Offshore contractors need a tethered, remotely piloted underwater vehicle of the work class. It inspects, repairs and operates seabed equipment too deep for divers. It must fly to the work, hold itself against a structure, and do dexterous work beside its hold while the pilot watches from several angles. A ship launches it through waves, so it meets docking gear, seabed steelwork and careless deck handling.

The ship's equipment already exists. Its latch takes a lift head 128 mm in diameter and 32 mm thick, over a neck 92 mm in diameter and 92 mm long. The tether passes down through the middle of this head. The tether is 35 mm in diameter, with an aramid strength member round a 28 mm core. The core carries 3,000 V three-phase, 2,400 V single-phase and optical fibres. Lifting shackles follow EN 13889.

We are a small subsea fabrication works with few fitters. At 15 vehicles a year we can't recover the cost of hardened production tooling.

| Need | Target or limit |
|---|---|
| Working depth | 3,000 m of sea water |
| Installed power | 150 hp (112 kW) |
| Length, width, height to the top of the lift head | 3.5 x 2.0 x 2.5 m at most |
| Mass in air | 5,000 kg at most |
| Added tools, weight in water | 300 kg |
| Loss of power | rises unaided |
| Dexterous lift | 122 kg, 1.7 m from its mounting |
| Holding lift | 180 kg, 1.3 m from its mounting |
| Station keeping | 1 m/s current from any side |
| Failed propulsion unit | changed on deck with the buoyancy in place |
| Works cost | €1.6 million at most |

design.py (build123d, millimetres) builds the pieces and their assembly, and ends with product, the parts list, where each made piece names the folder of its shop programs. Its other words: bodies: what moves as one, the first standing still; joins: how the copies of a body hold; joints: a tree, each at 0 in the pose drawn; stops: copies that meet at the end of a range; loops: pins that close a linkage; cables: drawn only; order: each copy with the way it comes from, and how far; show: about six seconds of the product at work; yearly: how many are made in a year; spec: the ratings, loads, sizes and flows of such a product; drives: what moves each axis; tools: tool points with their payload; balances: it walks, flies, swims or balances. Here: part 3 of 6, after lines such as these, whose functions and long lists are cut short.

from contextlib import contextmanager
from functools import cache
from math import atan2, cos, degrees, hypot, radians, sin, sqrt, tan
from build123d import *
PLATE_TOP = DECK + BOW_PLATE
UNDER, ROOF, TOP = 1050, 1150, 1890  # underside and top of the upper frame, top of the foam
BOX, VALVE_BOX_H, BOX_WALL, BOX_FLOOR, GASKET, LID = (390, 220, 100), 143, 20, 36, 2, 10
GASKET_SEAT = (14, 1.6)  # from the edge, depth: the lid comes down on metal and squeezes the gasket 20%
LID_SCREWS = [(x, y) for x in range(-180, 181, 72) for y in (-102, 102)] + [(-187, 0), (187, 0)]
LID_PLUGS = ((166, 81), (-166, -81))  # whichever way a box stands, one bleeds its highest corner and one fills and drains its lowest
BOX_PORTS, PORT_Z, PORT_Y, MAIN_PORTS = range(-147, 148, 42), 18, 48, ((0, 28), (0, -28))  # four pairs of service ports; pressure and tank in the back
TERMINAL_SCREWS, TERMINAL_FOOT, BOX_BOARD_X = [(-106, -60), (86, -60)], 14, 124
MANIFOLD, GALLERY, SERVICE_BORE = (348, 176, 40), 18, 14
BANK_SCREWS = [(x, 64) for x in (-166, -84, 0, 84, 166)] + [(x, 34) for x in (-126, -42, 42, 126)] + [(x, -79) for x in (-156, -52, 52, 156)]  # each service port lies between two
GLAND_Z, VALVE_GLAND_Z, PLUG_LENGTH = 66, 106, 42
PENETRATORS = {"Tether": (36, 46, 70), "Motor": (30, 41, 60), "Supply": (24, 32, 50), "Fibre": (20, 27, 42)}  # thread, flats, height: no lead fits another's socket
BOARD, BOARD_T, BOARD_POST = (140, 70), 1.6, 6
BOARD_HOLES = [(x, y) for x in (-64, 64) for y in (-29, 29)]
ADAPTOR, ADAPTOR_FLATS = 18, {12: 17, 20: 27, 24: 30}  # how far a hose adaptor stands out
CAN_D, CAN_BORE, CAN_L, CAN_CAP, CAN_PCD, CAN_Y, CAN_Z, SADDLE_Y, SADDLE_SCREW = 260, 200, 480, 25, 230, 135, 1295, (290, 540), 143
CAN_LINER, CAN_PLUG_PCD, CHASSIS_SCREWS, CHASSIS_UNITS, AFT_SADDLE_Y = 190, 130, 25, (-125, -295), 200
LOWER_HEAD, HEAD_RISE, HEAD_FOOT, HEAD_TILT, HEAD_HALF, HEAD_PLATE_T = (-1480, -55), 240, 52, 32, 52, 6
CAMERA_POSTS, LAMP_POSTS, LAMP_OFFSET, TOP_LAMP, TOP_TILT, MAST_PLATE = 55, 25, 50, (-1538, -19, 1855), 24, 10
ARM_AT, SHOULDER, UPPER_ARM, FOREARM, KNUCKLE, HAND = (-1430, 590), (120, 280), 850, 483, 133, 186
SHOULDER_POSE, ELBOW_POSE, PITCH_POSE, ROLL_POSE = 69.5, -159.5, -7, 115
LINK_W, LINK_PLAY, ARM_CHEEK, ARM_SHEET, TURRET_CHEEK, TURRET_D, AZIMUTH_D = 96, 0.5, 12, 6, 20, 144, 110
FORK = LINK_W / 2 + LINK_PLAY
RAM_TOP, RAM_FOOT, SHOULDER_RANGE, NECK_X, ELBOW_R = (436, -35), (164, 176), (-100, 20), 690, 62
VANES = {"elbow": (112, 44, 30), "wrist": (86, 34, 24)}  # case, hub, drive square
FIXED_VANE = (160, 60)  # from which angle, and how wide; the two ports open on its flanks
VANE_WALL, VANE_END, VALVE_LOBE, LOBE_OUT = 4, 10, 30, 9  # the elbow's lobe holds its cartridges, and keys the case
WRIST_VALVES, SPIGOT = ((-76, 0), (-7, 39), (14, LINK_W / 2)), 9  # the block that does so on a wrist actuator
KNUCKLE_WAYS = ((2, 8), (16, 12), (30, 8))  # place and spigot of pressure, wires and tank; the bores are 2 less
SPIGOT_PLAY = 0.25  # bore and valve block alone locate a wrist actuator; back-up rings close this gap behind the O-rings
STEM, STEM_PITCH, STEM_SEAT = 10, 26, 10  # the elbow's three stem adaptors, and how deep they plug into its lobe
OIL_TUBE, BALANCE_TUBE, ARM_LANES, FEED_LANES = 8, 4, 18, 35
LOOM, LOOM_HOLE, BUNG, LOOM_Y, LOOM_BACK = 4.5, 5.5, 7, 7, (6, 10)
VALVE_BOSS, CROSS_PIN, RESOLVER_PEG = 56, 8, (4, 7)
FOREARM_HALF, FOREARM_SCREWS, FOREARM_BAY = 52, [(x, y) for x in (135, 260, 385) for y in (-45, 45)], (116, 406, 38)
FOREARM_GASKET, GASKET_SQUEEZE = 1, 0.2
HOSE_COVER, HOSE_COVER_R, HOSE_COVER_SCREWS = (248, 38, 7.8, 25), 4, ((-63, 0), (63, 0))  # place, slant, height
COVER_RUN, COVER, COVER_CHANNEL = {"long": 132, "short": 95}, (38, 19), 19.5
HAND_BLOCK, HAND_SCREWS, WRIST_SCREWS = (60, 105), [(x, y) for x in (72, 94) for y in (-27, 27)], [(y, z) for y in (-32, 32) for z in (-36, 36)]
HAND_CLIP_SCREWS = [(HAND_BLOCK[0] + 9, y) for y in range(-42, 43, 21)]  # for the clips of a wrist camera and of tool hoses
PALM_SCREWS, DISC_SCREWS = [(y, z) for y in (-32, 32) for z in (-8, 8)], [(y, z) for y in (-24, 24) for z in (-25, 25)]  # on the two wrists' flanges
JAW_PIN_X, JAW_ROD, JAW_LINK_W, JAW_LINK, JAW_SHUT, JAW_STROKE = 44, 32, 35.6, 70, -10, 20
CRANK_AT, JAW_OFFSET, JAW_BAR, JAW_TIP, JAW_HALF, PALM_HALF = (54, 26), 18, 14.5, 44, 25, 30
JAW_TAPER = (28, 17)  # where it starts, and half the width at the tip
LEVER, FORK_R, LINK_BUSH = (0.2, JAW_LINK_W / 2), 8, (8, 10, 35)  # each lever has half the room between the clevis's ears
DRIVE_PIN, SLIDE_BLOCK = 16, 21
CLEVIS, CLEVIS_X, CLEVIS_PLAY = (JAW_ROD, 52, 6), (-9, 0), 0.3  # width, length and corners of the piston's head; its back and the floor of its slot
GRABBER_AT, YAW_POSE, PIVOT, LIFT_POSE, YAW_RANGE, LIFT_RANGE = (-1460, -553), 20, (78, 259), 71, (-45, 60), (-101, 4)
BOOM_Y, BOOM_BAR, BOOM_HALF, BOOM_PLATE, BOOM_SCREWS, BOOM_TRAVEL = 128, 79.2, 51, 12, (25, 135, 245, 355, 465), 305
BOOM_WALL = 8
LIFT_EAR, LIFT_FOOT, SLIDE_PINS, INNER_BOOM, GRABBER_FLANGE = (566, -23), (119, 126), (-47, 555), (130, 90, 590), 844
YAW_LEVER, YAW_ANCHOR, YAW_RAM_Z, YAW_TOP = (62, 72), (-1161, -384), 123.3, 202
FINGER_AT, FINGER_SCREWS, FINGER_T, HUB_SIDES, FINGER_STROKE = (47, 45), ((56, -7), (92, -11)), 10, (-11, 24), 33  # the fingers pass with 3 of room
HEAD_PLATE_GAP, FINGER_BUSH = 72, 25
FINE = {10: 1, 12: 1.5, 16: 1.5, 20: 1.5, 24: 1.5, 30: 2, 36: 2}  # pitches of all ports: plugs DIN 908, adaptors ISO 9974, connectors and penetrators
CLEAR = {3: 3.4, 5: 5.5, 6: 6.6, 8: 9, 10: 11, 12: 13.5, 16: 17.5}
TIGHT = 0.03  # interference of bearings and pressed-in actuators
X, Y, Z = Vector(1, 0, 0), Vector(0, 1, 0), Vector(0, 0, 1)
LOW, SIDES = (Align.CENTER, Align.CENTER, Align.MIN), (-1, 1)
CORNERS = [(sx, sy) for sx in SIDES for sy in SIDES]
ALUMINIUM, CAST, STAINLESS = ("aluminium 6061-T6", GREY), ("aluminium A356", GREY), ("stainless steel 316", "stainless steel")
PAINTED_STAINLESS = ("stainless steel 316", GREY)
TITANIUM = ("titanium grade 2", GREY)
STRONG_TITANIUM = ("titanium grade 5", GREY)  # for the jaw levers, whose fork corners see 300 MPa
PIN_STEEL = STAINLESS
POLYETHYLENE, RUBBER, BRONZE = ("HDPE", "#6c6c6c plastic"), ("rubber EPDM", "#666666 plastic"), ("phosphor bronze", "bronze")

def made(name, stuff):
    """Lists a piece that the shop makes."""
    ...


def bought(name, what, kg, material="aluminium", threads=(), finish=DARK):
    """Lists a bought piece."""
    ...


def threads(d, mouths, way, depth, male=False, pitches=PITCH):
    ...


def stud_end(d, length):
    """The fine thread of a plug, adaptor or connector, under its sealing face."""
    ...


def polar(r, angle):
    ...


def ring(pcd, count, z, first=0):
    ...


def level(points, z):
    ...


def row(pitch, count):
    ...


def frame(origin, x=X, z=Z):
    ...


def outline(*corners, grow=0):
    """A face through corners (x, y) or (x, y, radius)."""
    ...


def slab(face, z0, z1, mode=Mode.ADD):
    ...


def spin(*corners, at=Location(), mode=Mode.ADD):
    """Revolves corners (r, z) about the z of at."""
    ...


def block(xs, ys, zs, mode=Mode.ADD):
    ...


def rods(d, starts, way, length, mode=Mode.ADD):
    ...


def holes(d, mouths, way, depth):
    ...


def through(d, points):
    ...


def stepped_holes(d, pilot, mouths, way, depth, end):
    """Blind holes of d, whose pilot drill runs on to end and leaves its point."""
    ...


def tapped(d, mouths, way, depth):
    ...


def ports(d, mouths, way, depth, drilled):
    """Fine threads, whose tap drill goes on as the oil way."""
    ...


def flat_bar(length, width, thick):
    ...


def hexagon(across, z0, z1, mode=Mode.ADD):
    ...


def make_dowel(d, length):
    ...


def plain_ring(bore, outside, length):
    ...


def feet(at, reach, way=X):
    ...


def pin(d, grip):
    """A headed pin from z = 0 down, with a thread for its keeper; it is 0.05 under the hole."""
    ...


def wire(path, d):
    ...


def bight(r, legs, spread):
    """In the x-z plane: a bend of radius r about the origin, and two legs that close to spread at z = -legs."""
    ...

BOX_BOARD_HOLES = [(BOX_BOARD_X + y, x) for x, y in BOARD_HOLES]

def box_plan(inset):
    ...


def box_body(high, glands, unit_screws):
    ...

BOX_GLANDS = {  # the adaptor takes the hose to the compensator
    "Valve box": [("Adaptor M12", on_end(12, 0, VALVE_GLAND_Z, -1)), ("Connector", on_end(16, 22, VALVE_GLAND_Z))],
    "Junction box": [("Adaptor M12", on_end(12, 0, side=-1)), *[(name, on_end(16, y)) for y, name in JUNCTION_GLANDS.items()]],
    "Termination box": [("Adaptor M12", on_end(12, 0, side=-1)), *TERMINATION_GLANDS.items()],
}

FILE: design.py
@made("Valve box", ALUMINIUM)
def make_valve_box():
    """A thruster's 56 L/min run at 6 m/s in a service port, and half the pump's 240 at 8 in a main port."""
    with BuildPart() as box:
        box_body(VALVE_BOX_H, BOX_GLANDS["Valve box"], BANK_SCREWS)
        ports(20, [(x, BOX[1] / 2, PORT_Z) for x in BOX_PORTS], -Y, 20, 72)
        holes(SERVICE_BORE, [(x, PORT_Y, BOX_FLOOR) for x in BOX_PORTS], -Z, BOX_FLOOR - PORT_Z)
        holes(24, level(MAIN_PORTS, 0), Z, BOX_FLOOR)
    return box.part


@made("Junction box", ALUMINIUM)
def make_junction_box():
    with BuildPart() as box:
        box_body(BOX[2], BOX_GLANDS["Junction box"], TERMINAL_SCREWS)
    return box.part


@made("Termination box", ALUMINIUM)
def make_termination_box():
    with BuildPart() as box:
        box_body(BOX[2], BOX_GLANDS["Termination box"], TERMINAL_SCREWS)
    return box.part


def penetrator_for(kind, what, kg):
    d = PENETRATORS[kind][0]
    return bought(kind + " penetrator", f"oil-filled subsea penetrator M{d}x{FINE[d]}, keyed, with face O-ring, for {what}", kg, "stainless steel", stud_end(d, 18))


def penetrator(kind):
    d, flats, high = PENETRATORS[kind]
    with BuildPart() as body:
        spin((0, -18), (d / 2, -18), (d / 2, 0), (flats / 2 - 1, 0), (flats / 2 - 1, high - 12), (d / 2, high), (0, high))
        hexagon(flats, 0, 14)
    return body.part


@penetrator_for("Tether", "a 28 mm tether core: 3 x 4.5 kV 40 A, 2 x 3.3 kV, earth and fibres", 0.75)
def make_tether_penetrator():
    return penetrator("Tether")


@penetrator_for("Motor", "3 x 4.5 kV 40 A and earth", 0.5)
def make_motor_penetrator():
    return penetrator("Motor")


@penetrator_for("Supply", "2 x 3.3 kV 6 A and earth", 0.27)
def make_supply_penetrator():
    return penetrator("Supply")


@penetrator_for("Fibre", "four single-mode fibres", 0.16)
def make_fibre_penetrator():
    return penetrator("Fibre")


@bought("Bleed plug", "screw plug DIN 908 M10x1 with sealing ring, A4", 0.008, "stainless steel", stud_end(10, 8))
def make_bleed_plug():
    with BuildPart() as plug:
        spin((0, -8), (5, -8), (5, 0), (7, 0), (7, 3), (0, 3))
        hexagon(5, -2, 3, Mode.SUBTRACT)
    return plug.part


def port_adaptor(d, kg):
    return bought(f"Adaptor M{d}", f"hose adaptor ISO 9974-2 M{d}x{FINE[d]} to 37 degree flare, with face seal, A4", kg, "stainless steel", stud_end(d, 0.75 * d), "stainless steel")


def adaptor(d):
    with BuildPart() as nipple:
        spin((0, -0.75 * d), (d / 2, -0.75 * d), (d / 2, ADAPTOR - 2), (d / 2 - 1.5, ADAPTOR), (0, ADAPTOR))
        hexagon(ADAPTOR_FLATS[d], 0, 7)
        through(d - 6, [(0, 0)])
    return nipple.part


@port_adaptor(12, 0.025)
def make_adaptor_m12():
    return adaptor(12)


@port_adaptor(20, 0.06)
def make_adaptor_m20():
    return adaptor(20)


@port_adaptor(24, 0.074)
def make_adaptor_m24():
    return adaptor(24)


@made("Box gasket", ("rubber NBR", "black rubber"))
def make_box_gasket():
    with BuildPart() as gasket:
        slab(box_plan(GASKET_SEAT[0] + 0.5), 0, GASKET)
        slab(box_plan(BOX_WALL - 0.5), 0, GASKET, Mode.SUBTRACT)
    return gasket.part

@made("Box lid", ALUMINIUM)
def make_box_lid():
    with BuildPart() as lid:
        slab(box_plan(0), 0, LID)
        through(CLEAR[6], LID_SCREWS)
        through(10, LID_PLUGS)
    return lid.part


BANK_POST, VALVE_X, VALVE_Y, VALVE = MANIFOLD[2] + 12, [x - 42 for x in row(64, 4)], -70, (60, 96, 65)
BOX_BOARD_AT = Location((BOX_BOARD_X, 0, BOX_FLOOR + BANK_POST), (0, 0, 90))


def bank_of(name, spools):
    what = f"four two-stage servo valves ISO 10372-04, {spools}, two 40 mA 80 ohm coils each, on a 40 mm manifold with 18 mm galleries, relief valve and port O-rings"
    return bought(name, what, 13, threads=threads(3, level(BOX_BOARD_HOLES, BANK_POST), -Z, 9))


def valve_bank():
    """With every port at 207 bar 57 kN try to lift it, and its thirteen screws hold 180."""
    with BuildPart() as bank:
        with BuildSketch():
            RectangleRounded(*MANIFOLD[:2], 12)
        extrude(amount=MANIFOLD[2])
        for x in VALVE_X:
            block((x - VALVE[0] / 2, x + VALVE[0] / 2), (VALVE_Y, VALVE_Y + VALVE[1]), (MANIFOLD[2], MANIFOLD[2] + VALVE[2]))
        rods(6, level(BOX_BOARD_HOLES, 0), Z, BANK_POST)
        holes(3, level(BOX_BOARD_HOLES, BANK_POST), -Z, 10)
        holes(CLEAR[8], level(BANK_SCREWS, 0), Z, MANIFOLD[2])
        holes(GALLERY, level(MAIN_PORTS, 0), Z, GALLERY + 3)
        holes(SERVICE_BORE, [(x, PORT_Y, 0) for x in BOX_PORTS], Z, MANIFOLD[2] - 4)
    return bank.part


@bank_of("Valve bank", "63 L/min")
def make_valve_bank():
    return valve_bank()


@bank_of("Tool valve bank", "38 L/min, overlapped spools that drain both ports at centre")
def make_tool_valve_bank():  # with no current the lock valves downstream lose their pilot pressure, and shut
    return valve_bank()


@bought("Terminal block", "terminal rail 3.3 kV 40 A with fuses, earth bar and fibre splice tray", 2, "PA6", finish="grey plastic")
def make_terminal_block():
    with BuildPart() as rail:
        flat_bar(240, 150, TERMINAL_FOOT)
        for x in row(25, 8):
            block((x - 10, x + 10), (-45, 72), (TERMINAL_FOOT, 48))
        through(CLEAR[8], TERMINAL_SCREWS)
    return rail.part


def bulkhead_connector(d, flats, shell):
    with BuildPart() as plug:
        spin((0, -15), (d / 2, -15), (d / 2, 0), (shell / 2, 0), (shell / 2, PLUG_LENGTH - 8), (7, PLUG_LENGTH), (0, PLUG_LENGTH))
        hexagon(flats, 0, 12)
    return plug.part


@bought("Connector", "subsea bulkhead connector M16x1.5, 300 bar, 12 poles for 24 V, data and lamps, keyed, with face O-ring and strain-relieved plug", 0.12, "stainless steel", stud_end(16, 15))
def make_connector():
    return bulkhead_connector(16, 26, 22)


@bought("Power connector", "subsea bulkhead connector M16x1.5, 300 bar, 600 V 15 A, large shell with its own key, face O-ring and strain-relieved plug", 0.15, "stainless steel", stud_end(16, 15))
def make_power_connector():  # for the 110 V supplies; its plug fits no other socket
    return bulkhead_connector(16, 28, 26)


@bought("Optical connector", "subsea optical bulkhead connector M20x1.5, 300 bar open face, two single-mode fibres with pigtails, face O-ring and dry-mate plug", 0.17, "stainless steel", stud_end(20, 15))
def make_optical_connector():
    return bulkhead_connector(20, 30, 24)


def bare_board():
    with BuildPart() as board:
        with BuildSketch():
            RectangleRounded(*BOARD, 3)
        extrude(amount=BOARD_T)
        through(3.2, BOARD_HOLES)
    return board.part


@made("Driver board", ("FR4", "green"))
def make_driver_board():  # eight on-off outputs, for lock valves and relays
    return bare_board()


@made("Servo board", ("FR4", "green"))
def make_servo_board():  # eight current loops of 0 to 40 mA, for the coils of four servo valves
    return bare_board()


# One-atmosphere pods

CAP_SCREWS, CAN_PLUGS = ring(CAN_PCD, 4, 0, 45), ring(CAN_PLUG_PCD, 6, 0, 30)
FIBRE_PLUG = 1
POD_CONNECTORS = {s: ["Power connector", "Optical connector", *["Connector"] * 3, "Power connector" if s > 0 else "Connector"] for s in SIDES}  # the last takes the lamps' supply, or the gyro
RING_GROOVE = (-16.5, -10, 96)  # for an O-ring of 5 cord


@made("Pod tube", ALUMINIUM)
def make_pod_tube():
    r, seat = CAN_D / 2, CAN_BORE / 2
    with BuildPart() as tube:
        spin((seat + 1.5, 0), (r, 0), (r, CAN_L), (seat + 1.5, CAN_L), (seat, CAN_L - 4), (seat, CAN_L - 30), (CAN_LINER / 2, CAN_L - 35), (CAN_LINER / 2, 35), (seat, 30), (seat, 4))
        tapped(8, CAP_SCREWS, Z, 18)
        tapped(8, [p + Z * CAN_L for p in CAP_SCREWS], -Z, 18)
    return tube.part


def pod_cap():
    r, spigot, (low, high, root) = CAN_D / 2, CAN_BORE / 2 - 0.05, RING_GROOVE
    spin((0, -CAN_CAP), (spigot - 1, -CAN_CAP), (spigot, 1 - CAN_CAP), (spigot, low), (root, low), (root, high), (spigot, high), (spigot, 0), (r, 0), (r, CAN_CAP - 3), (r - 3, CAN_CAP), (0, CAN_CAP))
    through(CLEAR[8], [(p.X, p.Y) for p in CAP_SCREWS])


@made("Blank cap", ALUMINIUM)
def make_blank_cap():
    with BuildPart() as cap:
        pod_cap()
    return cap.part


@made("Connector cap", ALUMINIUM)
def make_connector_cap():
    with BuildPart() as cap:
        pod_cap()
        for k, p in enumerate(CAN_PLUGS):
            through(20 if k == FIBRE_PLUG else 16, [(p.X, p.Y)])
        tapped(6, level(feet((0, 0), CHASSIS_SCREWS), -CAN_CAP), Z, 14)
    return cap.part


@made("Chassis foot", ALUMINIUM)
def make_chassis_foot():
    with BuildPart() as foot:
        flat_bar(80, 40, 8)
        through(CLEAR[6], feet((0, 0), CHASSIS_SCREWS))
    return foot.part


UNIT_SCREWS = [[(x + s * 76, 0) for s in SIDES] for x in CHASSIS_UNITS]


@made("Chassis", ALUMINIUM)
def make_chassis():
    with BuildPart() as plate:
        slab(outline((0, -38), (0, 38), (-45, 75, 10), (-390, 75, 10), (-390, -75, 10), (-45, -75, 10)), 0, 8)
        through(6, UNIT_SCREWS[0] + UNIT_SCREWS[1])
    return plate.part


def chassis_unit(high):
    block((-70, 70), (-50, 50), (0, high))
    block((-83, 83), (-12, 12), (0, 4))
    through(CLEAR[6], feet((0, 0), 76))


@bought("Computer", "PC/104 computer with fibre multiplexer for 8 video and 16 serial channels, 24 V 30 W", 1.1, threads=threads(3, level(BOARD_HOLES, 46), -Z, 9))
def make_computer():
    with BuildPart() as stack:
        chassis_unit(40)
        rods(6, level(BOARD_HOLES, 40), Z, BOARD_POST)
        holes(3, level(BOARD_HOLES, 46), -Z, 10)
    return stack.part


@bought("Power supply", "power supply 110 V to 24 V 600 W with fused outputs, lamp dimmers and earth-fault monitor", 1.9)
def make_power_supply():
    with BuildPart() as supply:
        chassis_unit(62)
    return supply.part


@bought("Lamp transformer", "oil-filled lighting transformer 2400 V to 110 V, 3 kVA, fused, in a can with bellows", 55)
def make_lamp_transformer():
    with BuildPart() as can:
        spin((0, -300), (CAN_D / 2, -300, 8), (CAN_D / 2, 300, 8), (0, 300))
    return can.part


@made("Pod saddle", ALUMINIUM)
def make_pod_saddle():
    with BuildPart() as saddle:
        slab(outline((-50, ROOF - CAN_Z), (50, ROOF - CAN_Z), (155, -105, 20), (155, -2), (-155, -2), (-155, -105, 20)), 0, 20)
        through(CAN_D, [(0, 0)])
        tapped(8, [(s * SADDLE_SCREW, -2, 10) for s in SIDES], -Y, 18)
    return saddle.part


@made("Pod strap", ALUMINIUM)
def make_pod_strap():
    with BuildPart() as strap:
        rods(CAN_D + 24, [(0, 0, 0)], Z, 20)
        block((-155, 155), (0, 64), (0, 20))
        block((-160, 160), (-160, 0), (0, 20), Mode.SUBTRACT)
        through(CAN_D, [(0, 0)])
        holes(CLEAR[8], [(s * SADDLE_SCREW, 0, 10) for s in SIDES], Y, 70)
    return strap.part


# Cameras, lamps and nose instruments

PAN_TILT = "oil-filled pan and tilt actuator, two self-locking worm drives 24 V 50 Nm with encoders and through wiring"
TILT_SQUARE = 20


@bought("Pan base", PAN_TILT, 4, "stainless steel")
def make_pan_base():
    with BuildPart() as base:
        spin((0, 0), (40, 0), (40, 165), (15.1, 165), (15.1, 150), (30, 150), (30, 90), (0, 90))
        block((-HEAD_FOOT - 12, HEAD_FOOT + 12), (-40, 40), (0, 12))
        through(CLEAR[8], feet((0, 0), HEAD_FOOT))
    return base.part


@bought("Pan head", PAN_TILT, 4, "stainless steel")
def make_pan_head():
    with BuildPart() as head:
        spin((0, 90.1), (29.9, 90.1), (29.9, 149.9), (15, 149.9), (15, 166), (30, 166), (30, HEAD_RISE), (0, HEAD_RISE))
        rods(76, [(0, -45, HEAD_RISE)], Y, 90)
        holes(32.1, [(0, -45, HEAD_RISE)], Y, 90)
        holes(50, [(0, -20, HEAD_RISE)], Y, 40)
    return head.part


TILT_ENDS = [((0, 0, s * (HEAD_HALF + 5.5)), Z * -s) for s in SIDES]


@bought("Tilt shaft", PAN_TILT, 1, "stainless steel", [t for mouth, way in TILT_ENDS for t in threads(8, [mouth], way, 16)])
def make_tilt_shaft():
    with BuildPart() as shaft:
        spin((0, -HEAD_HALF), (16, -HEAD_HALF), (16, -19.9), (24.9, -19.9), (24.9, 19.9), (16, 19.9), (16, HEAD_HALF), (0, HEAD_HALF))
        Box(TILT_SQUARE, TILT_SQUARE, 2 * HEAD_HALF + 11)
        for mouth, way in TILT_ENDS:
            holes(8, [mouth], way, 20)
    return shaft.part


CAMERA_HOLES, LAMP_HOLES = feet((0, 0), CAMERA_POSTS), [feet((0, s * LAMP_OFFSET), LAMP_POSTS) for s in SIDES]


def head_bracket(corners, screws):
    with BuildPart() as bracket:
        slab(outline(*corners), 0, HEAD_PLATE_T)
        Box(TILT_SQUARE + 0.2, TILT_SQUARE + 0.2, 50, mode=Mode.SUBTRACT)
        through(CLEAR[6], screws)
    return bracket.part


@made("Camera bracket", ALUMINIUM)
def make_camera_bracket():
    return head_bracket([(sx * 68, sy * 22, 12) for sx, sy in ((-1, -1), (1, -1), (1, 1), (-1, 1))], CAMERA_HOLES)


@made("Lamp bracket", ALUMINIUM)
def make_lamp_bracket():
    return head_bracket([(sx * 37, sy * 62, 10) for sx, sy in ((-1, -1), (1, -1), (1, 1), (-1, 1))], LAMP_HOLES[0] + LAMP_HOLES[1])


def post_threads(pitch):
    return threads(6, level(feet((0, 0), pitch), 0), Z, 12)


def instrument(profile, pitch, tip, stand):
    """A housing that looks along X, stand above two mounting posts, with its connector and cable tail behind."""
    back = profile[0][1]
    tail = ((0, tip), (4, tip), (7, back - 60), (12, back - 56), (12, back - 36), (16, back - 34), (16, back - 12), (11, back - 10), (11, back))
    with BuildPart() as body:
        spin(*tail, *profile, at=frame((0, 0, stand), Y, X))
        rods(14, level(feet((0, 0), pitch), 0), Z, stand)
        holes(6, level(feet((0, 0), pitch), 0), Z, 14)
    return body.part


CAMERA_STAND, LAMP_STAND = 64, 48
TAILS = {"Zoom camera": (-280, CAMERA_STAND), "Small camera": (-155, LAMP_STAND), "Lamp": (-200, LAMP_STAND)}  # where the cable leaves


@bought("Zoom camera", "colour zoom camera for 3000 m, 24 V 10 W", 3.8, "titanium", post_threads(CAMERA_POSTS))
def make_zoom_camera():
    return instrument(((48, -130), (50, -128), (50, 120), (42, 120), (42, 114), (0, 114)), CAMERA_POSTS, *TAILS["Zoom camera"])


@bought("Small camera", "low-light camera for 3000 m, 24 V 3 W", 0.9, "titanium", post_threads(LAMP_POSTS))
def make_small_camera():
    return instrument(((22, -55), (27, -50), (27, 60), (21, 60), (21, 56), (0, 56)), LAMP_POSTS, *TAILS["Small camera"])


@bought("Lamp", "halogen lamp for 3000 m, 110 V 250 W", 1.1, threads=post_threads(LAMP_POSTS))
def make_lamp():
    with BuildPart() as lamp:
        add(instrument(((20, -50), (20, -25), (38, -5, 14), (38, 18), (41, 18), (41, 48), (33, 48), (33, 44), (0, 44)), LAMP_POSTS, *TAILS["Lamp"]))
        for angle in range(-60, 241, 20):  # the shroud's vents
            out = Vector(0, *tuple(polar(1, angle))[:2])
            holes(8, [Vector(26, 0, LAMP_STAND) + out * 36], out, 6)
    return lamp.part


SHELF_HOLES = level(feet((0, 0), 22), 0)
SHELF_THREADS = threads(8, SHELF_HOLES, Z, 16)


def on_shelf(*profile):
    with BuildPart() as body:
        spin((0, 0), *profile)
        holes(8, SHELF_HOLES, Z, 20)
    return body.part


@bought("Sonar", "scanning sonar head 675 kHz, 24 V 15 W", 6.5, threads=SHELF_THREADS)
def make_sonar():
    return on_shelf((55, 0), (55, 120), (62, 120), (62, 140), (56, 140), (56, 190), (44, 196), (44, 235), (64, 235), (64, 255), (57, 255), (57, 325, 18), (0, 325))


@bought("Aerial", "radio beacon with whip aerial, battery", 1.6, threads=SHELF_THREADS)
def make_aerial():
    return on_shelf((30, 0), (30, 30), (22, 36), (22, 325), (8, 328), (8, 350), (3, 352), (3, 510), (0, 510))


@bought("Beacon", "acoustic positioning beacon with strobe, battery", 5.5, threads=SHELF_THREADS)
def make_beacon():
    with BuildPart() as beacon:
        slab(outline(*[(sx * 48, sy * 48, 10) for sx, sy in ((-1, -1), (1, -1), (1, 1), (-1, 1))]), 0, 300)
        spin((0, 300), (38, 300), (38, 325), (23, 325), (23, 395, 12), (8, 400), (5, 425), (0, 425))
        wire(Location((0, 0, 400), (0, 0, 90)) * bight(31, 80, 31), 4)  # the strobe's guard
        for x in (-22, 22):
            block((x - 3, x + 3), (-48, -44), (130, 160), Mode.SUBTRACT)
        holes(8, SHELF_HOLES, Z, 20)
    return beacon.part


# Cylinders, pins and bushes of both arms


def swing(point, angle):
    return Vector(point).rotate(Axis.Z, angle)


def ram_lengths(moving, fixed, pose, travel):
    """Pin to pin: shortest, as drawn, longest. moving is on the link, fixed is measured from its hinge."""
    spans = [(swing(moving, pose + a) - fixed).length for a in (travel[0], 0, travel[1])]
    return min(spans), spans[1], max(spans)


YAW_ANCHOR_SEEN = Vector(GRABBER_AT[0] - YAW_ANCHOR[0], YAW_ANCHOR[1] - GRABBER_AT[1])  # ahead, inboard
SLIDE_RAM = SLIDE_PINS[1] - SLIDE_PINS[0]
RAMS = {  # bore, rod, barrel length, pin, widths of the two eyes, lengths
    "Shoulder": (50, 25, 275, 20, (LINK_W - 2 * ARM_SHEET - 0.6, LINK_W), ram_lengths(RAM_TOP, Vector(RAM_FOOT) - Vector(SHOULDER), SHOULDER_POSE, SHOULDER_RANGE)),
    "Lift": (42, 24, 435, 20, (2 * BOOM_HALF - 0.6, 26), ram_lengths(LIFT_EAR, Vector(LIFT_FOOT) - Vector(PIVOT), LIFT_POSE, LIFT_RANGE)),
    "Slide": (40, 24, 420, 20, (INNER_BOOM[1] - 0.2, INNER_BOOM[1] - 2 * BOOM_WALL - 0.6), (SLIDE_RAM, SLIDE_RAM, SLIDE_RAM + BOOM_TRAVEL)),
    "Yaw": (36, 20, 225, 16, (24, 24), ram_lengths(YAW_LEVER, YAW_ANCHOR_SEEN, YAW_POSE, YAW_RANGE)),
}
RAM_FLOOR, PISTON = 40, 20


def ram_name(kind):
    bore, rod, _, _, _, (short, _, long) = RAMS[kind]
    return f"hydraulic cylinder {bore}/{rod} x {long - short:.0f}, 207 bar, with {'servo and lock valves' if kind == 'Shoulder' else 'lock valve'} and bushed eyes"


def ram_barrel(kind):
    bore, rod, length, hole, (width, _), (short, _, long) = RAMS[kind]
    gland = RAM_FLOOR + PISTON + long - short
    with BuildPart() as barrel:
        spin((0, 0), (11, 0), (11, 30), (bore / 2 + 5, 30), (bore / 2 + 5, length), (rod / 2 + 0.05, length), (rod / 2 + 0.05, gland), (bore / 2, gland), (bore / 2, RAM_FLOOR), (0, RAM_FLOOR), at=frame((0, 0, 0), Y, X))
        Cylinder(hole / 2 + 8, width)
        if kind == "Shoulder":
            block((40, 85), (-bore / 2 - 1, -bore / 2 - 36), (-25, 25))  # its valves
        through(hole + 0.04, [(0, 0)])
    return barrel.part


def ram_rod(kind):
    bore, rod, _, hole, (_, width), (short, _, _) = RAMS[kind]
    back = RAM_FLOOR - short
    with BuildPart() as part:
        spin((0, back), (bore / 2 - 0.05, back), (bore / 2 - 0.05, back + PISTON), (rod / 2, back + PISTON), (rod / 2, 0), (0, 0), at=frame((0, 0, 0), Y, X))
        Cylinder(hole / 2 + 8, width)
        through(hole + 0.04, [(0, 0)])
    return part.part


@bought("Shoulder barrel", ram_name("Shoulder"), 3.6, "titanium")
def make_shoulder_barrel():
    return ram_barrel("Shoulder")


@bought("Shoulder rod", ram_name("Shoulder"), 1.4, "stainless steel")
def make_shoulder_rod():
    return ram_rod("Shoulder")


@bought("Lift barrel", ram_name("Lift"), 2.6)
def make_lift_barrel():
    return ram_barrel("Lift")


@bought("Lift rod", ram_name("Lift"), 1.7, "stainless steel")
def make_lift_rod():
    return ram_rod("Lift")


@bought("Slide barrel", ram_name("Slide"), 2.2)
def make_slide_barrel():
    return ram_barrel("Slide")


@bought("Slide rod", ram_name("Slide"), 2.4, "stainless steel")
def make_slide_rod():
    return ram_rod("Slide")


@bought("Yaw barrel", ram_name("Yaw"), 1.2)
def make_yaw_barrel():
    return ram_barrel("Yaw")


@bought("Yaw rod", ram_name("Yaw"), 0.8, "stainless steel")
def make_yaw_rod():
    return ram_rod("Yaw")


TURRET_W, BOOM_W = 2 * (FORK + TURRET_CHEEK), 2 * (BOOM_HALF + BOOM_PLATE)


@made("Main pin", PIN_STEEL)
def make_main_pin():
    return pin(25, TURRET_W + 0.2)


@made("Shoulder pin", PIN_STEEL)
def make_shoulder_pin():
    """It is cross-pinned to the upper arm, and turns the resolver by two pegs in its head."""
    with BuildPart() as part:
        add(pin(25, TURRET_W + 0.2))
        holes(CROSS_PIN, [(0, -20, -TURRET_W / 2)], Y, 40)
        holes(RESOLVER_PEG[0], level(feet((0, 0), RESOLVER_PEG[1]), 4), -Z, 8)
    return part.part


@made("Turret pin", PIN_STEEL)
def make_turret_pin():
    return pin(20, TURRET_W + 0.2)


@made("Short pin", PIN_STEEL)
def make_short_pin():
    return pin(20, LINK_W + 0.2)


@made("Boom pivot pin", PIN_STEEL)
def make_boom_pivot_pin():
    return pin(25, BOOM_W + 0.2)


@made("Boom pin", PIN_STEEL)
def make_boom_pin():
    return pin(20, BOOM_W + 0.2)


BUSH = (32, 30)


def bush(bore, outside, length, tight=0.08, over=0.06):
    """It is tight in its seat, which closes its bore to size."""
    r, inner = (outside + tight) / 2, (bore + over) / 2
    with BuildPart() as sleeve:
        spin((bore / 2 + 0.5, 0), (r, 0), (r, length - 1.5), (r - 0.5, length), (bore / 2 + 0.5, length), (inner, length - 0.5), (inner, 0.5))
    return sleeve.part


@made("Bush", BRONZE)
def make_bush():
    return bush(25, *BUSH)


@made("Cheek bush", BRONZE)
def make_cheek_bush():  # it stands proud as the shoulder's thrust face
    return bush(25, BUSH[0], TURRET_CHEEK + 0.3)


@made("Finger bush", BRONZE)
def make_finger_bush():  # its ends keep the fingers in their plane between the head plates
    return bush(20, FINGER_BUSH, HEAD_PLATE_GAP - 0.3, TIGHT, TIGHT)


@bought("Shoulder screw", "shoulder screw ISO 7379 16 x 40, M12 cut to 14, A4", 0.11, "stainless steel", threads(12, [(0, 0, 0)], -Z, 14, True), "stainless steel")
def make_shoulder_screw():
    with BuildPart() as screw:
        spin((0, -14), (6, -14), (6, 0), (7.98, 0), (7.98, 40), (12, 40), (12, 51), (0, 51))
        hexagon(8, 45, 51, Mode.SUBTRACT)
    return screw.part


# Seven-function arm

AZIMUTH = "hydraulic vane actuator 240 degrees, 1100 Nm, with servo and lock valves, bearings, resolver and a two-way oil swivel"
AZIMUTH_PORTS = 28  # pressure and tank, either side of the cable's bore
TURRET_Z, TURRET_SCREWS = (107, 270), [(polar(AZIMUTH_D / 2, a) + Z * z, polar(1, a)) for a in (150, 210) for z in (140, 235)]
AZIMUTH_HOLES = ring(110, 8, PLATE_TOP)


@bought("Azimuth shaft", AZIMUTH, 5, "titanium", threads(10, AZIMUTH_HOLES, Z, 11))
def make_azimuth_shaft():
    with BuildPart() as shaft:
        spin((10, PLATE_TOP), (TURRET_D / 2, PLATE_TOP), (TURRET_D / 2, 106), (25, 106), (25, 130), (36, 130), (36, 240), (10, 240))
        holes(10, AZIMUTH_HOLES, Z, 11)
        holes(OIL_TUBE, level(feet((0, 0), AZIMUTH_PORTS, Y), PLATE_TOP), Z, 8)
    return shaft.part


@bought("Azimuth case", AZIMUTH, 7, "titanium", [t for mouth, way in TURRET_SCREWS for t in threads(10, [mouth], -way, 15)])
def make_azimuth_case():
    with BuildPart() as case:
        spin((25.05, 106.3), (AZIMUTH_D / 2, 106.3), (AZIMUTH_D / 2, TURRET_Z[1]), (52, TURRET_Z[1]), (52, 305, 4), (0, 305), (0, 285), (20, 285), (20, 240.1), (36.1, 240.1), (36.1, 129.9), (25.05, 129.9))
        for mouth, way in TURRET_SCREWS:
            holes(10, [mouth + way], -way, 17)
    return case.part


@made("Turret", TITANIUM)
def make_turret():
    r, bore, (low, high) = TURRET_D / 2, AZIMUTH_D / 2 + 0.1, TURRET_Z
    with BuildPart() as turret:
        spin((bore + 1, low), (r, low), (r, high - 3), (r - 3, high), (bore, high), (bore, low + 1))
        for mouth, way in TURRET_SCREWS:
            holes(CLEAR[10], [mouth - way * 2], way, 30)
    return turret.part


RESOLVER_SCREWS = ((95, 235), (78, 168), (75, 140))
TURRET_BACK = sqrt((TURRET_D / 2) ** 2 - FORK**2) + 0.05


@made("Turret cheek", TITANIUM)
def make_turret_cheek():
    (sx, sy), (fx, fy) = SHOULDER, RAM_FOOT
    with BuildPart() as cheek:
        slab(outline((TURRET_BACK, 115), (100, 115, 10), (fx + 24, fy - 24, 20), (fx + 24, fy + 18, 20), (sx + 25, sy - 60, 20), (sx + 42, sy - 20, 30), (sx + 42, sy + 42, 41), (sx - 35, sy + 42, 35), (TURRET_BACK, 262)), 0, TURRET_CHEEK)
        through(BUSH[0], [SHOULDER])
        through(20, [RAM_FOOT])
        through(6, RESOLVER_SCREWS)
    return cheek.part


RESOLVER = "oil-filled resolver with peg drive and conduit cover"


@bought("Shoulder resolver", RESOLVER, 1.1, "titanium")
def make_shoulder_resolver():
    with BuildPart() as cover:
        rods(84, [(*SHOULDER, 0)], Z, 36)
        slab(outline((150, 255), (82, 295), (30, 270, 8), (30, 122, 8), (85, 122, 8)), 4, 32)
        rods(14, level(RESOLVER_SCREWS, 0), Z, 5)
        spin((0, 0), (18, 0), (18, 6), (10.05, 6), (10.05, 12), (25.1, 12), (25.1, 28), (0, 28), at=Pos(SHOULDER), mode=Mode.SUBTRACT)
        through(CLEAR[6], RESOLVER_SCREWS)
        mirror(about=Plane.XY, mode=Mode.REPLACE)
    return cover.part


@bought("Resolver rotor", RESOLVER, 0.15, "stainless steel")
def make_resolver_rotor():
    with BuildPart() as rotor:
        spin((0, 4.3), (10, 4.3), (10, 12.1), (25, 12.1), (25, 27.9), (0, 27.9))
        rods(RESOLVER_PEG[0] - 0.03, level(feet((0, 0), RESOLVER_PEG[1]), -2), Z, 7)
    return rotor.part


BACK_EDGE, FRONT_EDGE, ARM_HUB = ((-6, 42), (NECK_X, 137)), ((440, -70), (NECK_X, 4)), 44


def edge_length(edge):
    return (Vector(edge[1]) - Vector(edge[0])).length


@made("Upper arm side", TITANIUM)
def make_upper_arm_side():
    with BuildPart() as side:
        slab(outline((-42, 37, 36), (-42, -40, 38), (*FRONT_EDGE[0], 30), FRONT_EDGE[1], BACK_EDGE[1]), 0, ARM_SHEET)
        through(ARM_HUB + 0.3, [(0, 0)])
        through(20, [RAM_TOP, HOSE_COVER[:2]])
        through(5, [tuple(Vector(HOSE_COVER[:2]) + swing(p, HOSE_COVER[2]))[:2] for p in HOSE_COVER_SCREWS])
    return side.part


@made("Hose cover", TITANIUM)
def make_hose_cover():
    with BuildPart() as cover:
        with BuildSketch():
            RectangleRounded(146, 50, 8)
        extrude(amount=HOSE_COVER[3])
        fillet(cover.edges().group_by(Axis.Z)[-1], HOSE_COVER_R)
        with BuildSketch():
            RectangleRounded(110, 40, 8)
        extrude(amount=HOSE_COVER[3] - 4, mode=Mode.SUBTRACT)
        through(CLEAR[5], HOSE_COVER_SCREWS)
    return cover.part


STRIP_W = LINK_W - 2 * ARM_SHEET


@made("Back strip", TITANIUM)
def make_back_strip():
    with BuildPart() as strip:
        block((0, edge_length(BACK_EDGE) - 40), (-STRIP_W / 2, STRIP_W / 2), (0, ARM_SHEET))
    return strip.part


@made("Front strip", TITANIUM)
def make_front_strip():  # it stops short of the elbow, where a spanner reaches the hoses' nuts
    with BuildPart() as strip:
        block((0, edge_length(FRONT_EDGE) - 100), (-STRIP_W / 2, STRIP_W / 2), (0, ARM_SHEET))
    return strip.part


@made("Shoulder hub", TITANIUM)
def make_shoulder_hub():
    r, bore, half = ARM_HUB / 2, 12.5, LINK_W / 2
    with BuildPart() as hub:
        spin((bore + 0.5, -half), (r, -half), (r, half), (bore + 0.5, half), (bore, half - 0.5), (bore, 0.5 - half))
        holes(CROSS_PIN, [(0, -r, 0)], Y, 2 * r)
    return hub.part


LOBE = Vector(-VANES["elbow"][0] / 2 - LOBE_OUT, 0)


def valve_housing(kind, play=0, mode=Mode.ADD):
    """What holds a vane actuator's cartridges, toward -X, and keys its case."""
    if kind == "elbow":
        rods(VALVE_LOBE + 2 * play, [LOBE - Z * LINK_W / 2], Z, LINK_W, mode)
    else:
        (x0, x1), (y0, y1), (z0, z1) = WRIST_VALVES
        slab(outline((x0 - play, y0 - play, 7), (x1, y0 - play), (x1, y1 + play), (x0 - play, y1 + play, 7)), z0, z1, mode)


def vane_seat(kind, at):
    """The bore of a vane actuator, with the room for its valves."""
    with BuildPart(mode=Mode.PRIVATE) as room:
        Cylinder(VANES[kind][0] / 2, LINK_W)
        valve_housing(kind)
    add(at * room.part, mode=Mode.SUBTRACT)


ELBOW_TURN = -25
ELBOW_SEAT = Location((UPPER_ARM, 0, 0), (0, 0, ELBOW_TURN))
LOBE_AT = (ELBOW_SEAT * Pos(LOBE)).position
STEM_SEATS = [Vector(NECK_X, LOBE_AT.Y, z) for z in row(STEM_PITCH, 3)]  # pressure, wires with their compensation oil, and tank
STEM_LENGTH = round(LOBE_AT.X - VALVE_LOBE / 2 - NECK_X) + STEM_SEAT
CLIP_SCREWS = ((743, 76), (737, 92), (730, 108), (730, 28), (708, 22), (700, 40))  # for the clips of tool hoses


@made("Elbow housing", TITANIUM)
def make_elbow_housing():
    with BuildPart() as housing:
        with BuildSketch() as plan:
            add(outline(FRONT_EDGE[1], (733, 16, 20), (800, -15), (830, 46), (756, 84, 20), (730, 143, 8), BACK_EDGE[1]))
            with Locations((UPPER_ARM, 0)):
                Circle(ELBOW_R)
            fillet([v for v in plan.vertices() if abs(hypot(v.X - UPPER_ARM, v.Y) - ELBOW_R) < 0.01 and v.X < UPPER_ARM], 10)
        extrude(amount=LINK_W / 2, both=True)
        vane_seat("elbow", ELBOW_SEAT)
        ports(12, STEM_SEATS, X, 14, STEM_LENGTH - STEM_SEAT + 2)
        for s in SIDES:
            tapped(5, level(CLIP_SCREWS, s * LINK_W / 2), Z * -s, 10)
    return housing.part


@bought("Stem adaptor", f"standpipe adaptor M12x1.5 to 37 degree flare, with a stem 10 x 1.5 x {STEM_LENGTH} and O-ring, 316", 0.06, "stainless steel", stud_end(12, 9), "stainless steel")
def make_stem_adaptor():
    """It is screwed in after the actuator is pressed home, and seals in its lobe; the thread takes the 1.6 kN that push it out"""
    with BuildPart() as nipple:
        add(adaptor(12))
        rods(STEM - 0.04, [(0, 0, 0)], -Z, STEM_LENGTH)
        through(STEM - 3, [(0, 0)])
    return nipple.part


def vane_case(kind):
    """One vane gives p L (R2 - r2) / 2: 1750 Nm at the elbow and 970 at the wrist, before friction."""
    d, hub, _ = VANES[kind]
    with BuildPart() as case:
        Cylinder((d + TIGHT) / 2, LINK_W)
        valve_housing(kind, -0.05)
        if kind == "elbow":  # sockets for the stems
            out = polar(1, 180 - ELBOW_TURN)
            holes(STEM, [LOBE + out * (VALVE_LOBE / 2) + Z * seat.Z for seat in STEM_SEATS], -out, STEM_SEAT + 1)
        else:  # O-ring spigots, which enter the knuckle's galleries as the case is pressed home
            for y, spigot in KNUCKLE_WAYS:
                root = Vector(-KNUCKLE / 2, y, WRIST_VALVES[2][0])
                rods(spigot - SPIGOT_PLAY, [root], -Z, SPIGOT)
                holes(spigot - 2, [root - Z * SPIGOT], Z, 3 * SPIGOT)
        Cylinder(d / 2 - VANE_WALL, LINK_W - 2 * VANE_END, mode=Mode.SUBTRACT)
        with Locations(Rot(0, 0, FIXED_VANE[0])):
            Cylinder(d / 2 - 1, LINK_W - VANE_END, arc_size=FIXED_VANE[1], align=(None, None, Align.CENTER))
        through(hub + 0.1, [(0, 0)])
    return case.part


def vane_shaft(kind):
    """Pressure comes out at one end and tank at the other, each beside a loom; the elbow also passes the forearm's compensation oil."""
    (d, hub, square), end = VANES[kind], FORK + ARM_CHEEK
    with BuildPart() as shaft:
        Cylinder(d / 2 - VANE_WALL - 0.1, LINK_W - 2 * VANE_END - 0.2, arc_size=20, align=(None, None, Align.CENTER))
        Cylinder(hub / 2, 2 * FORK)
        Box(square, square, 2 * end)
        for s in SIDES:
            holes(OIL_TUBE, [(0, 0, s * end)], Z * -s, 30)
        through(LOOM_HOLE, [(-LOOM_BACK[0], LOOM_Y)])
        if kind == "elbow":
            through(BALANCE_TUBE, [(-LOOM_BACK[0], -LOOM_Y)])
    return shaft.part


ELBOW_VANE, WRIST_VANE = (f"hydraulic vane actuator {a} degrees, {t} Nm, with servo and lock cartridge, bearings, resolver and a {ways}-way oil swivel" for a, t, ways in ((270, 1530, "three"), (180, 870, "two")))


@bought("Elbow actuator", ELBOW_VANE, 4, "titanium")
def make_elbow_actuator():
    return vane_case("elbow")


@bought("Elbow shaft", ELBOW_VANE, 1.9, "stainless steel")
def make_elbow_shaft():
    return vane_shaft("elbow")


@bought("Wrist actuator", WRIST_VANE, 2.5, "titanium")
def make_wrist_actuator():
    return vane_case("wrist")


@bought("Wrist shaft", WRIST_VANE, 1.2, "stainless steel")
def make_wrist_shaft():
    return vane_shaft("wrist")


BAY_X, BAY_WEB = (FOREARM_BAY[0] + FOREARM_BAY[1]) / 2, 6
ARM_BOARD_HOLES, SERVO_SCREWS = [(BAY_X + x, y) for x, y in BOARD_HOLES], feet((BAY_X, 0), 95)
BAY_PORTS, WEB_HOLE = (COVER_RUN["long"], FOREARM - COVER_RUN["short"]), (BAY_X - 112, -22)
BAY_BUNGS = [(BAY_PORTS[0] - LOOM_BACK[1], LOOM_Y), (BAY_PORTS[1] + LOOM_BACK[1], -LOOM_Y)]
BALANCE_PORT, BALANCE_RUN = (BAY_BUNGS[0][0], -LOOM_Y), BAY_BUNGS[0][0] + LOOM_BACK[0]


CORE_HALF = FORK - FOREARM_GASKET + GASKET_SQUEEZE  # the sides seat on the actuators' shafts, and squeeze the gaskets 20%


def core_plan():
    return outline((70, -3), (112, -FOREARM_HALF), (FOREARM - 62, -FOREARM_HALF), (FOREARM - 62, FOREARM_HALF), (112, FOREARM_HALF), (70, 3))


def bay_plan():
    x0, x1, half = FOREARM_BAY
    return outline((x0, -half, 10), (x1, -half, 10), (x1, half, 10), (x0, half, 10))


@made("Forearm gasket", ("rubber NBR", "black rubber"))
def make_forearm_gasket():
    with BuildPart() as gasket:
        slab(core_plan(), 0, FOREARM_GASKET)
        slab(bay_plan(), 0, FOREARM_GASKET, Mode.SUBTRACT)
        through(CLEAR[6], FOREARM_SCREWS)
    return gasket.part


@bought("Cable bung", "rubber sealing bung 7 for a loom of 4.5", 0.001, "rubber NBR", finish="black rubber")
def make_cable_bung():  # it holds only the compensator's 0.2 bar
    return plain_ring(LOOM, BUNG + 0.5, ARM_CHEEK / 2)


@made("Forearm core", TITANIUM)
def make_forearm_core():
    half = FOREARM_BAY[2]
    with BuildPart() as core:
        slab(core_plan(), -CORE_HALF, CORE_HALF)
        for low, high in ((BAY_WEB, FORK), (-FORK, -BAY_WEB)):
            slab(bay_plan(), low, high, Mode.SUBTRACT)
        for x in (-64, 64):
            block((BAY_X + x - 5, BAY_X + x + 5), (-half, half), (BAY_WEB, BAY_WEB + BOARD_POST))
        fillet([e for e in core.edges().filter_by(Axis.Z) if abs(e.length - BOARD_POST) < 0.01], 7)
        for s in SIDES:
            tapped(6, level(FOREARM_SCREWS, s * CORE_HALF), Z * -s, 12)
        tapped(3, level(ARM_BOARD_HOLES, BAY_WEB + BOARD_POST), -Z, 8)
        through(6, SERVO_SCREWS)
        through(20, [WEB_HOLE])
    return core.part


def drive_square(x, kind):
    with Locations((x, 0)):
        Box(VANES[kind][2] + 0.1, VANES[kind][2] + 0.1, 100, mode=Mode.SUBTRACT)


def cover_screws(kind):
    return [(COVER_RUN[kind] * k, y) for k, y in ((0.38, 14), (0.72, -14))]


def cover_holes(kind, x=0, way=1):
    """The two hands of a cover use a pair each."""
    return [(x + way * a, s * b) for a, b in cover_screws(kind) for s in SIDES]

@made("Forearm side", TITANIUM)
def make_forearm_side():
    with BuildPart() as side:
        with BuildSketch():
            with Locations((FOREARM / 2, 0)):
                SlotCenterToCenter(FOREARM, 2 * FOREARM_HALF)
            Circle(ELBOW_R - 2)
        extrude(amount=ARM_CHEEK)
        drive_square(0, "elbow")
        drive_square(FOREARM, "wrist")
        through(CLEAR[6], FOREARM_SCREWS)
        through(5, cover_holes("long") + cover_holes("short", FOREARM, -1))
        through(OIL_TUBE, [(x, 0) for x in BAY_PORTS])
        through(BUNG, BAY_BUNGS)
        through(BALANCE_TUBE, [BALANCE_PORT])
        through(10, [(BAY_X, 20)])  # the bay is filled and bled through these
    return side.part


def cable_cover(kind):
    run, (width, high) = COVER_RUN[kind], COVER
    with BuildPart() as cover:
        slab(outline((-20, -width / 2, 8), (run + 15, -width / 2, 8), (run + 15, width / 2, 8), (-20, width / 2, 8)), 0, high)
        with BuildSketch():
            with Locations((run / 2, 0)):
                RectangleRounded(run + 24, COVER_CHANNEL, 4)
        extrude(amount=high - 3, mode=Mode.SUBTRACT)
        through(CLEAR[5], cover_screws(kind))
    return cover.part


@made("Elbow cover", TITANIUM)
def make_elbow_cover():
    return cable_cover("long")


@made("Wrist cover", TITANIUM)
def make_wrist_cover():
    return cable_cover("short")


@bought("Servo amplifiers", "potted module of seven servo amplifiers and resolver inputs on RS-485, 24 V, pressure tolerant", 0.6, "epoxy resin")
def make_servo_amplifiers():
    with BuildPart() as module:
        flat_bar(206, 66, 8)
        flat_bar(172, 60, 24)
        through(CLEAR[6], feet((0, 0), 95))
    return module.part


OIL_BORE, TUBE_Z, BAY_TUBE_Z = OIL_TUBE - 2, (COVER[1] - 3) / 2, 37


def transfer_tube(kind):
    """It plugs into a shaft's end and through the side plate, and its cover keeps it in: 11 L/min run at 6.5 m/s."""
    run, high = COVER_RUN[kind], COVER[1] - 3.05
    with BuildPart() as tube:
        rods(OIL_TUBE, [(0, 0, TUBE_Z)], X, run)
        for x, deep in ((0, 10), (run, ARM_CHEEK + 7)):
            block((x - 5, x + 5), (-4.4, 4.4), (0, high))
            rods(OIL_TUBE - 0.04, [(x, 0, 0)], -Z, deep)
            holes(OIL_BORE - 0.2, [(x, 0, TUBE_Z + 3.2)], -Z, 40)
        holes(OIL_BORE, [(0, 0, TUBE_Z)], X, run)
    return tube.part


TUBE_SET = "brazed hydraulic tube 8 x 1, 316, with O-ring "


@bought("Elbow tube", TUBE_SET + "spigots at 132 centres", 0.04, "stainless steel", finish="stainless steel")
def make_elbow_tube():
    return transfer_tube("long")


@bought("Wrist tube", TUBE_SET + "spigots at 95 centres", 0.03, "stainless steel", finish="stainless steel")
def make_wrist_tube():
    return transfer_tube("short")


@bought("Balance tube", f"brazed tube 4 x 0.5, 316, with O-ring spigots at {BALANCE_RUN} centres", 0.03, "stainless steel", finish="stainless steel")
def make_balance_tube():
    """It leads the compensator's oil from the elbow's shaft into the bay, which takes in 50 mL on the way down"""
    high, d = COVER[1] - 3.05, BALANCE_TUBE - 0.04
    with BuildPart() as tube:
        rods(d, [(0, 0, TUBE_Z)], X, BALANCE_RUN)
        rods(d, [(x, 0, 0) for x in (0, BALANCE_RUN)], -Z, ARM_CHEEK - 1)
        for xs in ((-3.5, 20), (BALANCE_RUN - 20, BALANCE_RUN + 3.5)):  # its elbows, on which the cover bears
            block(xs, (-2.4, 2.4), (0, high))
        holes(BALANCE_TUBE - 1, [(x, 0, TUBE_Z + 2) for x in (0, BALANCE_RUN)], -Z, 40)
        holes(BALANCE_TUBE - 1.2, [(0, 0, TUBE_Z)], X, BALANCE_RUN)
    return tube.part


@bought("Bay tube", TUBE_SET + "sockets at 256 centres", 0.12, "stainless steel", finish="stainless steel")
def make_bay_tube():  # its sockets are shut in between the core's web and a side
    (near, far), top = BAY_PORTS, FORK - 0.1
    with BuildPart() as tube:
        rods(OIL_TUBE, [(near, 0, BAY_TUBE_Z)], X, far - near)
        rods(14, [(x, 0, BAY_WEB) for x in BAY_PORTS], Z, top - BAY_WEB)
        holes(OIL_TUBE, [(x, 0, top) for x in BAY_PORTS], -Z, top - BAY_TUBE_Z + 3.5)
        holes(OIL_BORE, [(near, 0, BAY_TUBE_Z)], X, far - near)
    return tube.part


PITCH_SEAT, YAW_AXIS = Rot(0, 0, 180), Location((KNUCKLE, 0, 0), (-90, 0, 0))


def knuckle_galleries():
    """Mouth, way, spigot and depth of each drilling. One from each actuator's pocket meets its fellow square on, so no gallery needs a plug."""
    floor = WRIST_VALVES[2][0]
    return [((at * Pos(-KNUCKLE / 2, y, floor)).position, way, spigot, floor + y + spigot / 2 - 1) for at, way in ((PITCH_SEAT, -Z), (YAW_AXIS, -Y)) for y, spigot in KNUCKLE_WAYS]


@made("Knuckle", TITANIUM)
def make_knuckle():
    r = LINK_W / 2
    with BuildPart() as knuckle:
        Cylinder(r, LINK_W)
        block((0, KNUCKLE), (-r, r), (-r, r))
        with Locations(YAW_AXIS):
            Cylinder(r, LINK_W)
        vane_seat("wrist", PITCH_SEAT)
        vane_seat("wrist", YAW_AXIS)
        for mouth, way, spigot, depth in knuckle_galleries():  # pressure, wires and tank, 4 of wall apart
            stepped_holes(spigot, spigot - 0.2, [mouth], way, SPIGOT + 1, SPIGOT + 1.5)
            stepped_holes(spigot - 2, spigot - 2, [mouth], way, SPIGOT, depth)
    return knuckle.part


@made("Hand side", TITANIUM)
def make_hand_side():
    r = LINK_W / 2
    with BuildPart() as side:
        slab(outline((-r, -r, r - 1), (HAND_BLOCK[1], -r), (HAND_BLOCK[1], r), (-r, r, r - 1)), 0, ARM_CHEEK)
        drive_square(0, "wrist")
        through(CLEAR[8], HAND_SCREWS)
        through(5, cover_holes("short"))
        through(OIL_TUBE, [(COVER_RUN["short"], 0)])
        through(LOOM_HOLE, [(COVER_RUN["short"] - LOOM_BACK[1], LOOM_Y)])
    return side.part


@made("Hand block", TITANIUM)
def make_hand_block():
    r = LINK_W / 2
    with BuildPart() as part:
        block(HAND_BLOCK, (-FORK, FORK), (-r, r))
        for s in SIDES:
            tapped(8, [(x, s * FORK, z) for x, z in HAND_SCREWS], Y * -s, 12)
            tapped(5, level(HAND_CLIP_SCREWS, s * r), Z * -s, 9)
        holes(CLEAR[8], [(HAND_BLOCK[0], y, z) for y, z in WRIST_SCREWS], X, 60)
        holes(OIL_TUBE, [(COVER_RUN["short"], -FORK, 0)], Y, 2 * FORK)
        holes(LOOM_HOLE, [(COVER_RUN["short"] - LOOM_BACK[1], -FORK, -LOOM_Y)], Y, 2 * FORK)
        holes(VALVE_BOSS, [(HAND_BLOCK[0], 0, 0)], X, 60)
    return part.part


ALONG_X = frame((0, 0, 0), Y, X)
PALM_HOLES, DISC_HOLES = ([(0, y, z) for y, z in pattern] for pattern in (PALM_SCREWS, DISC_SCREWS))
WRIST = "hydraulic gerotor wrist motor 170 Nm with swivel and jaw cylinder 48/32 x {}, 17-4PH clevis rod, 207 bar, opening limited to 35 bar, with {}"
ARM_WRIST = WRIST.format(JAW_STROKE, "resolver, and a servo and a lock cartridge each for roll and jaw")
GRABBER_WRIST = WRIST.format(FINGER_STROKE, "a pilot-operated double lock valve each for roll and jaw")
ARM_WRIST_L, GRABBER_WRIST_L = HAND - HAND_BLOCK[1], GRABBER_FLANGE - INNER_BOOM[2] - 20
ARM_WRIST_HOLES, GRABBER_WRIST_HOLES = [(-ARM_WRIST_L, y, z) for y, z in WRIST_SCREWS], [(sy * 57, sz * 57) for sy, sz in CORNERS]


def wrist_room():
    """The output's room in a wrist motor; the output flange's face is at x = 0."""
    spin((0, 0), (30.05, 0), (30.05, -20), (34, -20), (34, -72), (0, -72), at=ALONG_X, mode=Mode.SUBTRACT)


def clevis_section(x, play=CLEVIS_PLAY):
    """Across the jaw piston's head, or with play across its way."""
    with BuildSketch(Plane.YZ.offset(x), mode=Mode.PRIVATE) as section:
        RectangleRounded(CLEVIS[0] + 2 * play, CLEVIS[1] + 2 * play, CLEVIS[2] + play)
    return section.sketch


def wrist_output(stroke, flange_holes):
    with BuildPart() as output:
        spin((JAW_ROD / 2 + 0.05, 0), (42, 0), (42, -12), (30, -12), (30, -20.1), (33.9, -20.1), (33.9, -71.9), (0, -71.9), (0, -64), (24, -64), (24, stroke - 52), (JAW_ROD / 2 + 0.05, stroke - 52), at=ALONG_X)
        extrude(clevis_section(0), CLEVIS_PLAY - CLEVIS_X[0], dir=-X, mode=Mode.SUBTRACT)
        holes(8, flange_holes, -X, 12)
    return output.part


def jaw_piston():
    """Beside the pin its ears have 225 mm2, and bear the 20.8 kN pull at 92 MPa."""
    (back, floor), r, nose = CLEVIS_X, JAW_ROD / 2, JAW_PIN_X + JAW_ROD / 2
    with BuildPart() as piston:
        extrude(clevis_section(back, 0), nose - back, dir=X)
        slab(outline((back, -r), (nose, -r, r - 1), (nose, r, r - 1), (back, r)), -CLEVIS[1], CLEVIS[1], Mode.INTERSECT)
        block((floor, nose), (-r, r), (-LEVER[1] - 0.2, LEVER[1] + 0.2), Mode.SUBTRACT)
        spin((0, -64), (23.95, -64), (23.95, -52), (r, -52), (r, back), (0, back), at=ALONG_X)
        through(DRIVE_PIN - TIGHT, [(JAW_PIN_X, 0)])
    return piston.part


@bought("Drive pin", f"ground pin {DRIVE_PIN} x {CLEVIS[1]}, 17-4PH H1025", 0.08, "stainless steel", finish="stainless steel")
def make_drive_pin():  # it bends at 340 MPa, a third of its yield
    return make_dowel(DRIVE_PIN, CLEVIS[1])


@made("Slide block", BRONZE)
def make_slide_block():  # it spreads a fork's 11 kN at 90 MPa
    with BuildPart() as die:
        with BuildSketch():
            RectangleRounded(SLIDE_BLOCK, SLIDE_BLOCK, FORK_R - 1)
        extrude(amount=LEVER[1] - LEVER[0])
        through(DRIVE_PIN + 0.03, [(0, 0)])
    return die.part


@bought("Arm wrist motor", ARM_WRIST, 3.9, "titanium", threads(8, ARM_WRIST_HOLES, X, 16))
def make_arm_wrist_motor():
    with BuildPart() as case:
        spin((0, -ARM_WRIST_L), (56, -ARM_WRIST_L), (56, -4), (53, -1), (42.5, -1), (42.5, -12.3), (0, -12.3), at=ALONG_X)
        rods(VALVE_BOSS - 0.06, [(-ARM_WRIST_L, 0, 0)], -X, HAND_BLOCK[1] - HAND_BLOCK[0] - 1)  # the valves, with an O-ring round each port
        wrist_room()
        holes(8, ARM_WRIST_HOLES, X, 18)
    return case.part


@bought("Arm wrist output", ARM_WRIST, 1.6, "stainless steel", threads(8, PALM_HOLES, -X, 12))
def make_arm_wrist_output():
    return wrist_output(JAW_STROKE, PALM_HOLES)


@bought("Arm jaw piston", ARM_WRIST, 0.75, "stainless steel")
def make_arm_jaw_piston():
    return jaw_piston()


PALM_PINS = [(CRANK_AT[0], s * (CRANK_AT[1] + k * JAW_OFFSET)) for s in SIDES for k in (0, 1)]
JAW_PIN, JAW_GAP = polar(JAW_LINK, JAW_SHUT), JAW_LINK_W / 2 + 0.2


@made("Palm", TITANIUM)
def make_palm():
    length = CRANK_AT[0] + 10
    with BuildPart() as palm:
        block((0, length), (-52, 52), (-PALM_HALF, PALM_HALF))
        block((12, length), (-52, 52), (-JAW_GAP, JAW_GAP), Mode.SUBTRACT)
        extrude(clevis_section(0), length, dir=X, mode=Mode.SUBTRACT)
        holes(CLEAR[8], PALM_HOLES, X, 12)
        through(8, PALM_PINS)
    return palm.part


def lever(pivot, body, *corners):
    """The forked lever by which a slide block on the jaw piston turns a crank about the origin; it is blended into the face body.
    Its corners are given along the fork and across it: the rear prong, which takes the grip, is the deep one."""
    way = Vector(JAW_PIN_X - pivot[0], -pivot[1])
    at = Rot(0, 0, degrees(atan2(way.Y, way.X)))
    root, slot, arm = pivot[1] - SLIDE_BLOCK / 2 - 1.2, SLIDE_BLOCK / 2 + 0.05, at * outline(*corners)
    with BuildSketch(mode=Mode.PRIVATE) as plan:
        add([body, arm])
        old = [v.center() for v in body.vertices() + arm.vertices()]
        fillet(ShapeList(v for v in plan.vertices() if min((v.center() - p).length for p in old) > 0.01).sort_by(Axis.X)[-1], 6.5)
        add(at * outline((root, -slot, FORK_R), (90, -slot), (90, slot), (root, slot, FORK_R)), mode=Mode.SUBTRACT)
    slab(plan.sketch, *LEVER)


def jaw_bar(*tail):
    """tail: its two corners behind the pivot."""
    r = JAW_BAR / 2
    face = Rot(0, 0, JAW_SHUT) * outline(*tail or [(-r, s * r, r - 0.25) for s in (1, -1)], (JAW_LINK + r, -r, r - 0.25), (JAW_LINK + r, r, r - 0.25))
    slab(face, -JAW_LINK_W / 2, JAW_LINK_W / 2)
    return face


BAR_BORES = [(0, 0), (JAW_PIN.X, JAW_PIN.Y)]


@made("Jaw crank", STRONG_TITANIUM)
def make_jaw_crank():
    with BuildPart() as crank:
        bar = jaw_bar((-18, JAW_BAR / 2, 8), (-18, -10.5, 9))
        lever(CRANK_AT, bar, (-8, 12), (-6, -21, 12), (12, -32, 14), (32, -22, 8), (32, 19, 3), (0, 23))
        through(LINK_BUSH[1], BAR_BORES)
    return crank.part


@made("Jaw link", PAINTED_STAINLESS)
def make_jaw_link():
    with BuildPart() as link:
        jaw_bar()
        through(LINK_BUSH[1], BAR_BORES)
    return link.part


@bought("Link bush", "fabric-reinforced plain bearing 8 x 10 x 35, for sea water", 0.002, "phenolic", finish="black plastic")
def make_link_bush():
    bore, outside, length = LINK_BUSH
    return plain_ring(bore + 0.05, outside + 0.04, length)


@made("Jaw", TITANIUM)
def make_jaw():
    face = 0.1 - CRANK_AT[1] - JAW_PIN.Y
    with BuildPart() as jaw:
        slab(outline((-9, face), (JAW_TIP, face), (JAW_TIP, face + 12, 3), (18, JAW_OFFSET + 9, 10), (-9, JAW_OFFSET + 9, 6)), -JAW_HALF, JAW_HALF)
        block((-9, 9), (-20, 40), (-JAW_GAP, JAW_GAP), Mode.SUBTRACT)
        for s in SIDES:
            extrude(Plane.XZ * outline((JAW_TAPER[0], s * JAW_HALF), (JAW_TIP, s * JAW_HALF), (JAW_TIP, s * JAW_TAPER[1])), 40, both=True, mode=Mode.SUBTRACT)
        through(8, [(0, 0), (0, JAW_OFFSET)])
    return jaw.part


# Five-function grabber

BRACKET_Y, BRACKET_X, GUSSET_X = -640, (-1480, -1230), (-1470, -1368, -1266)
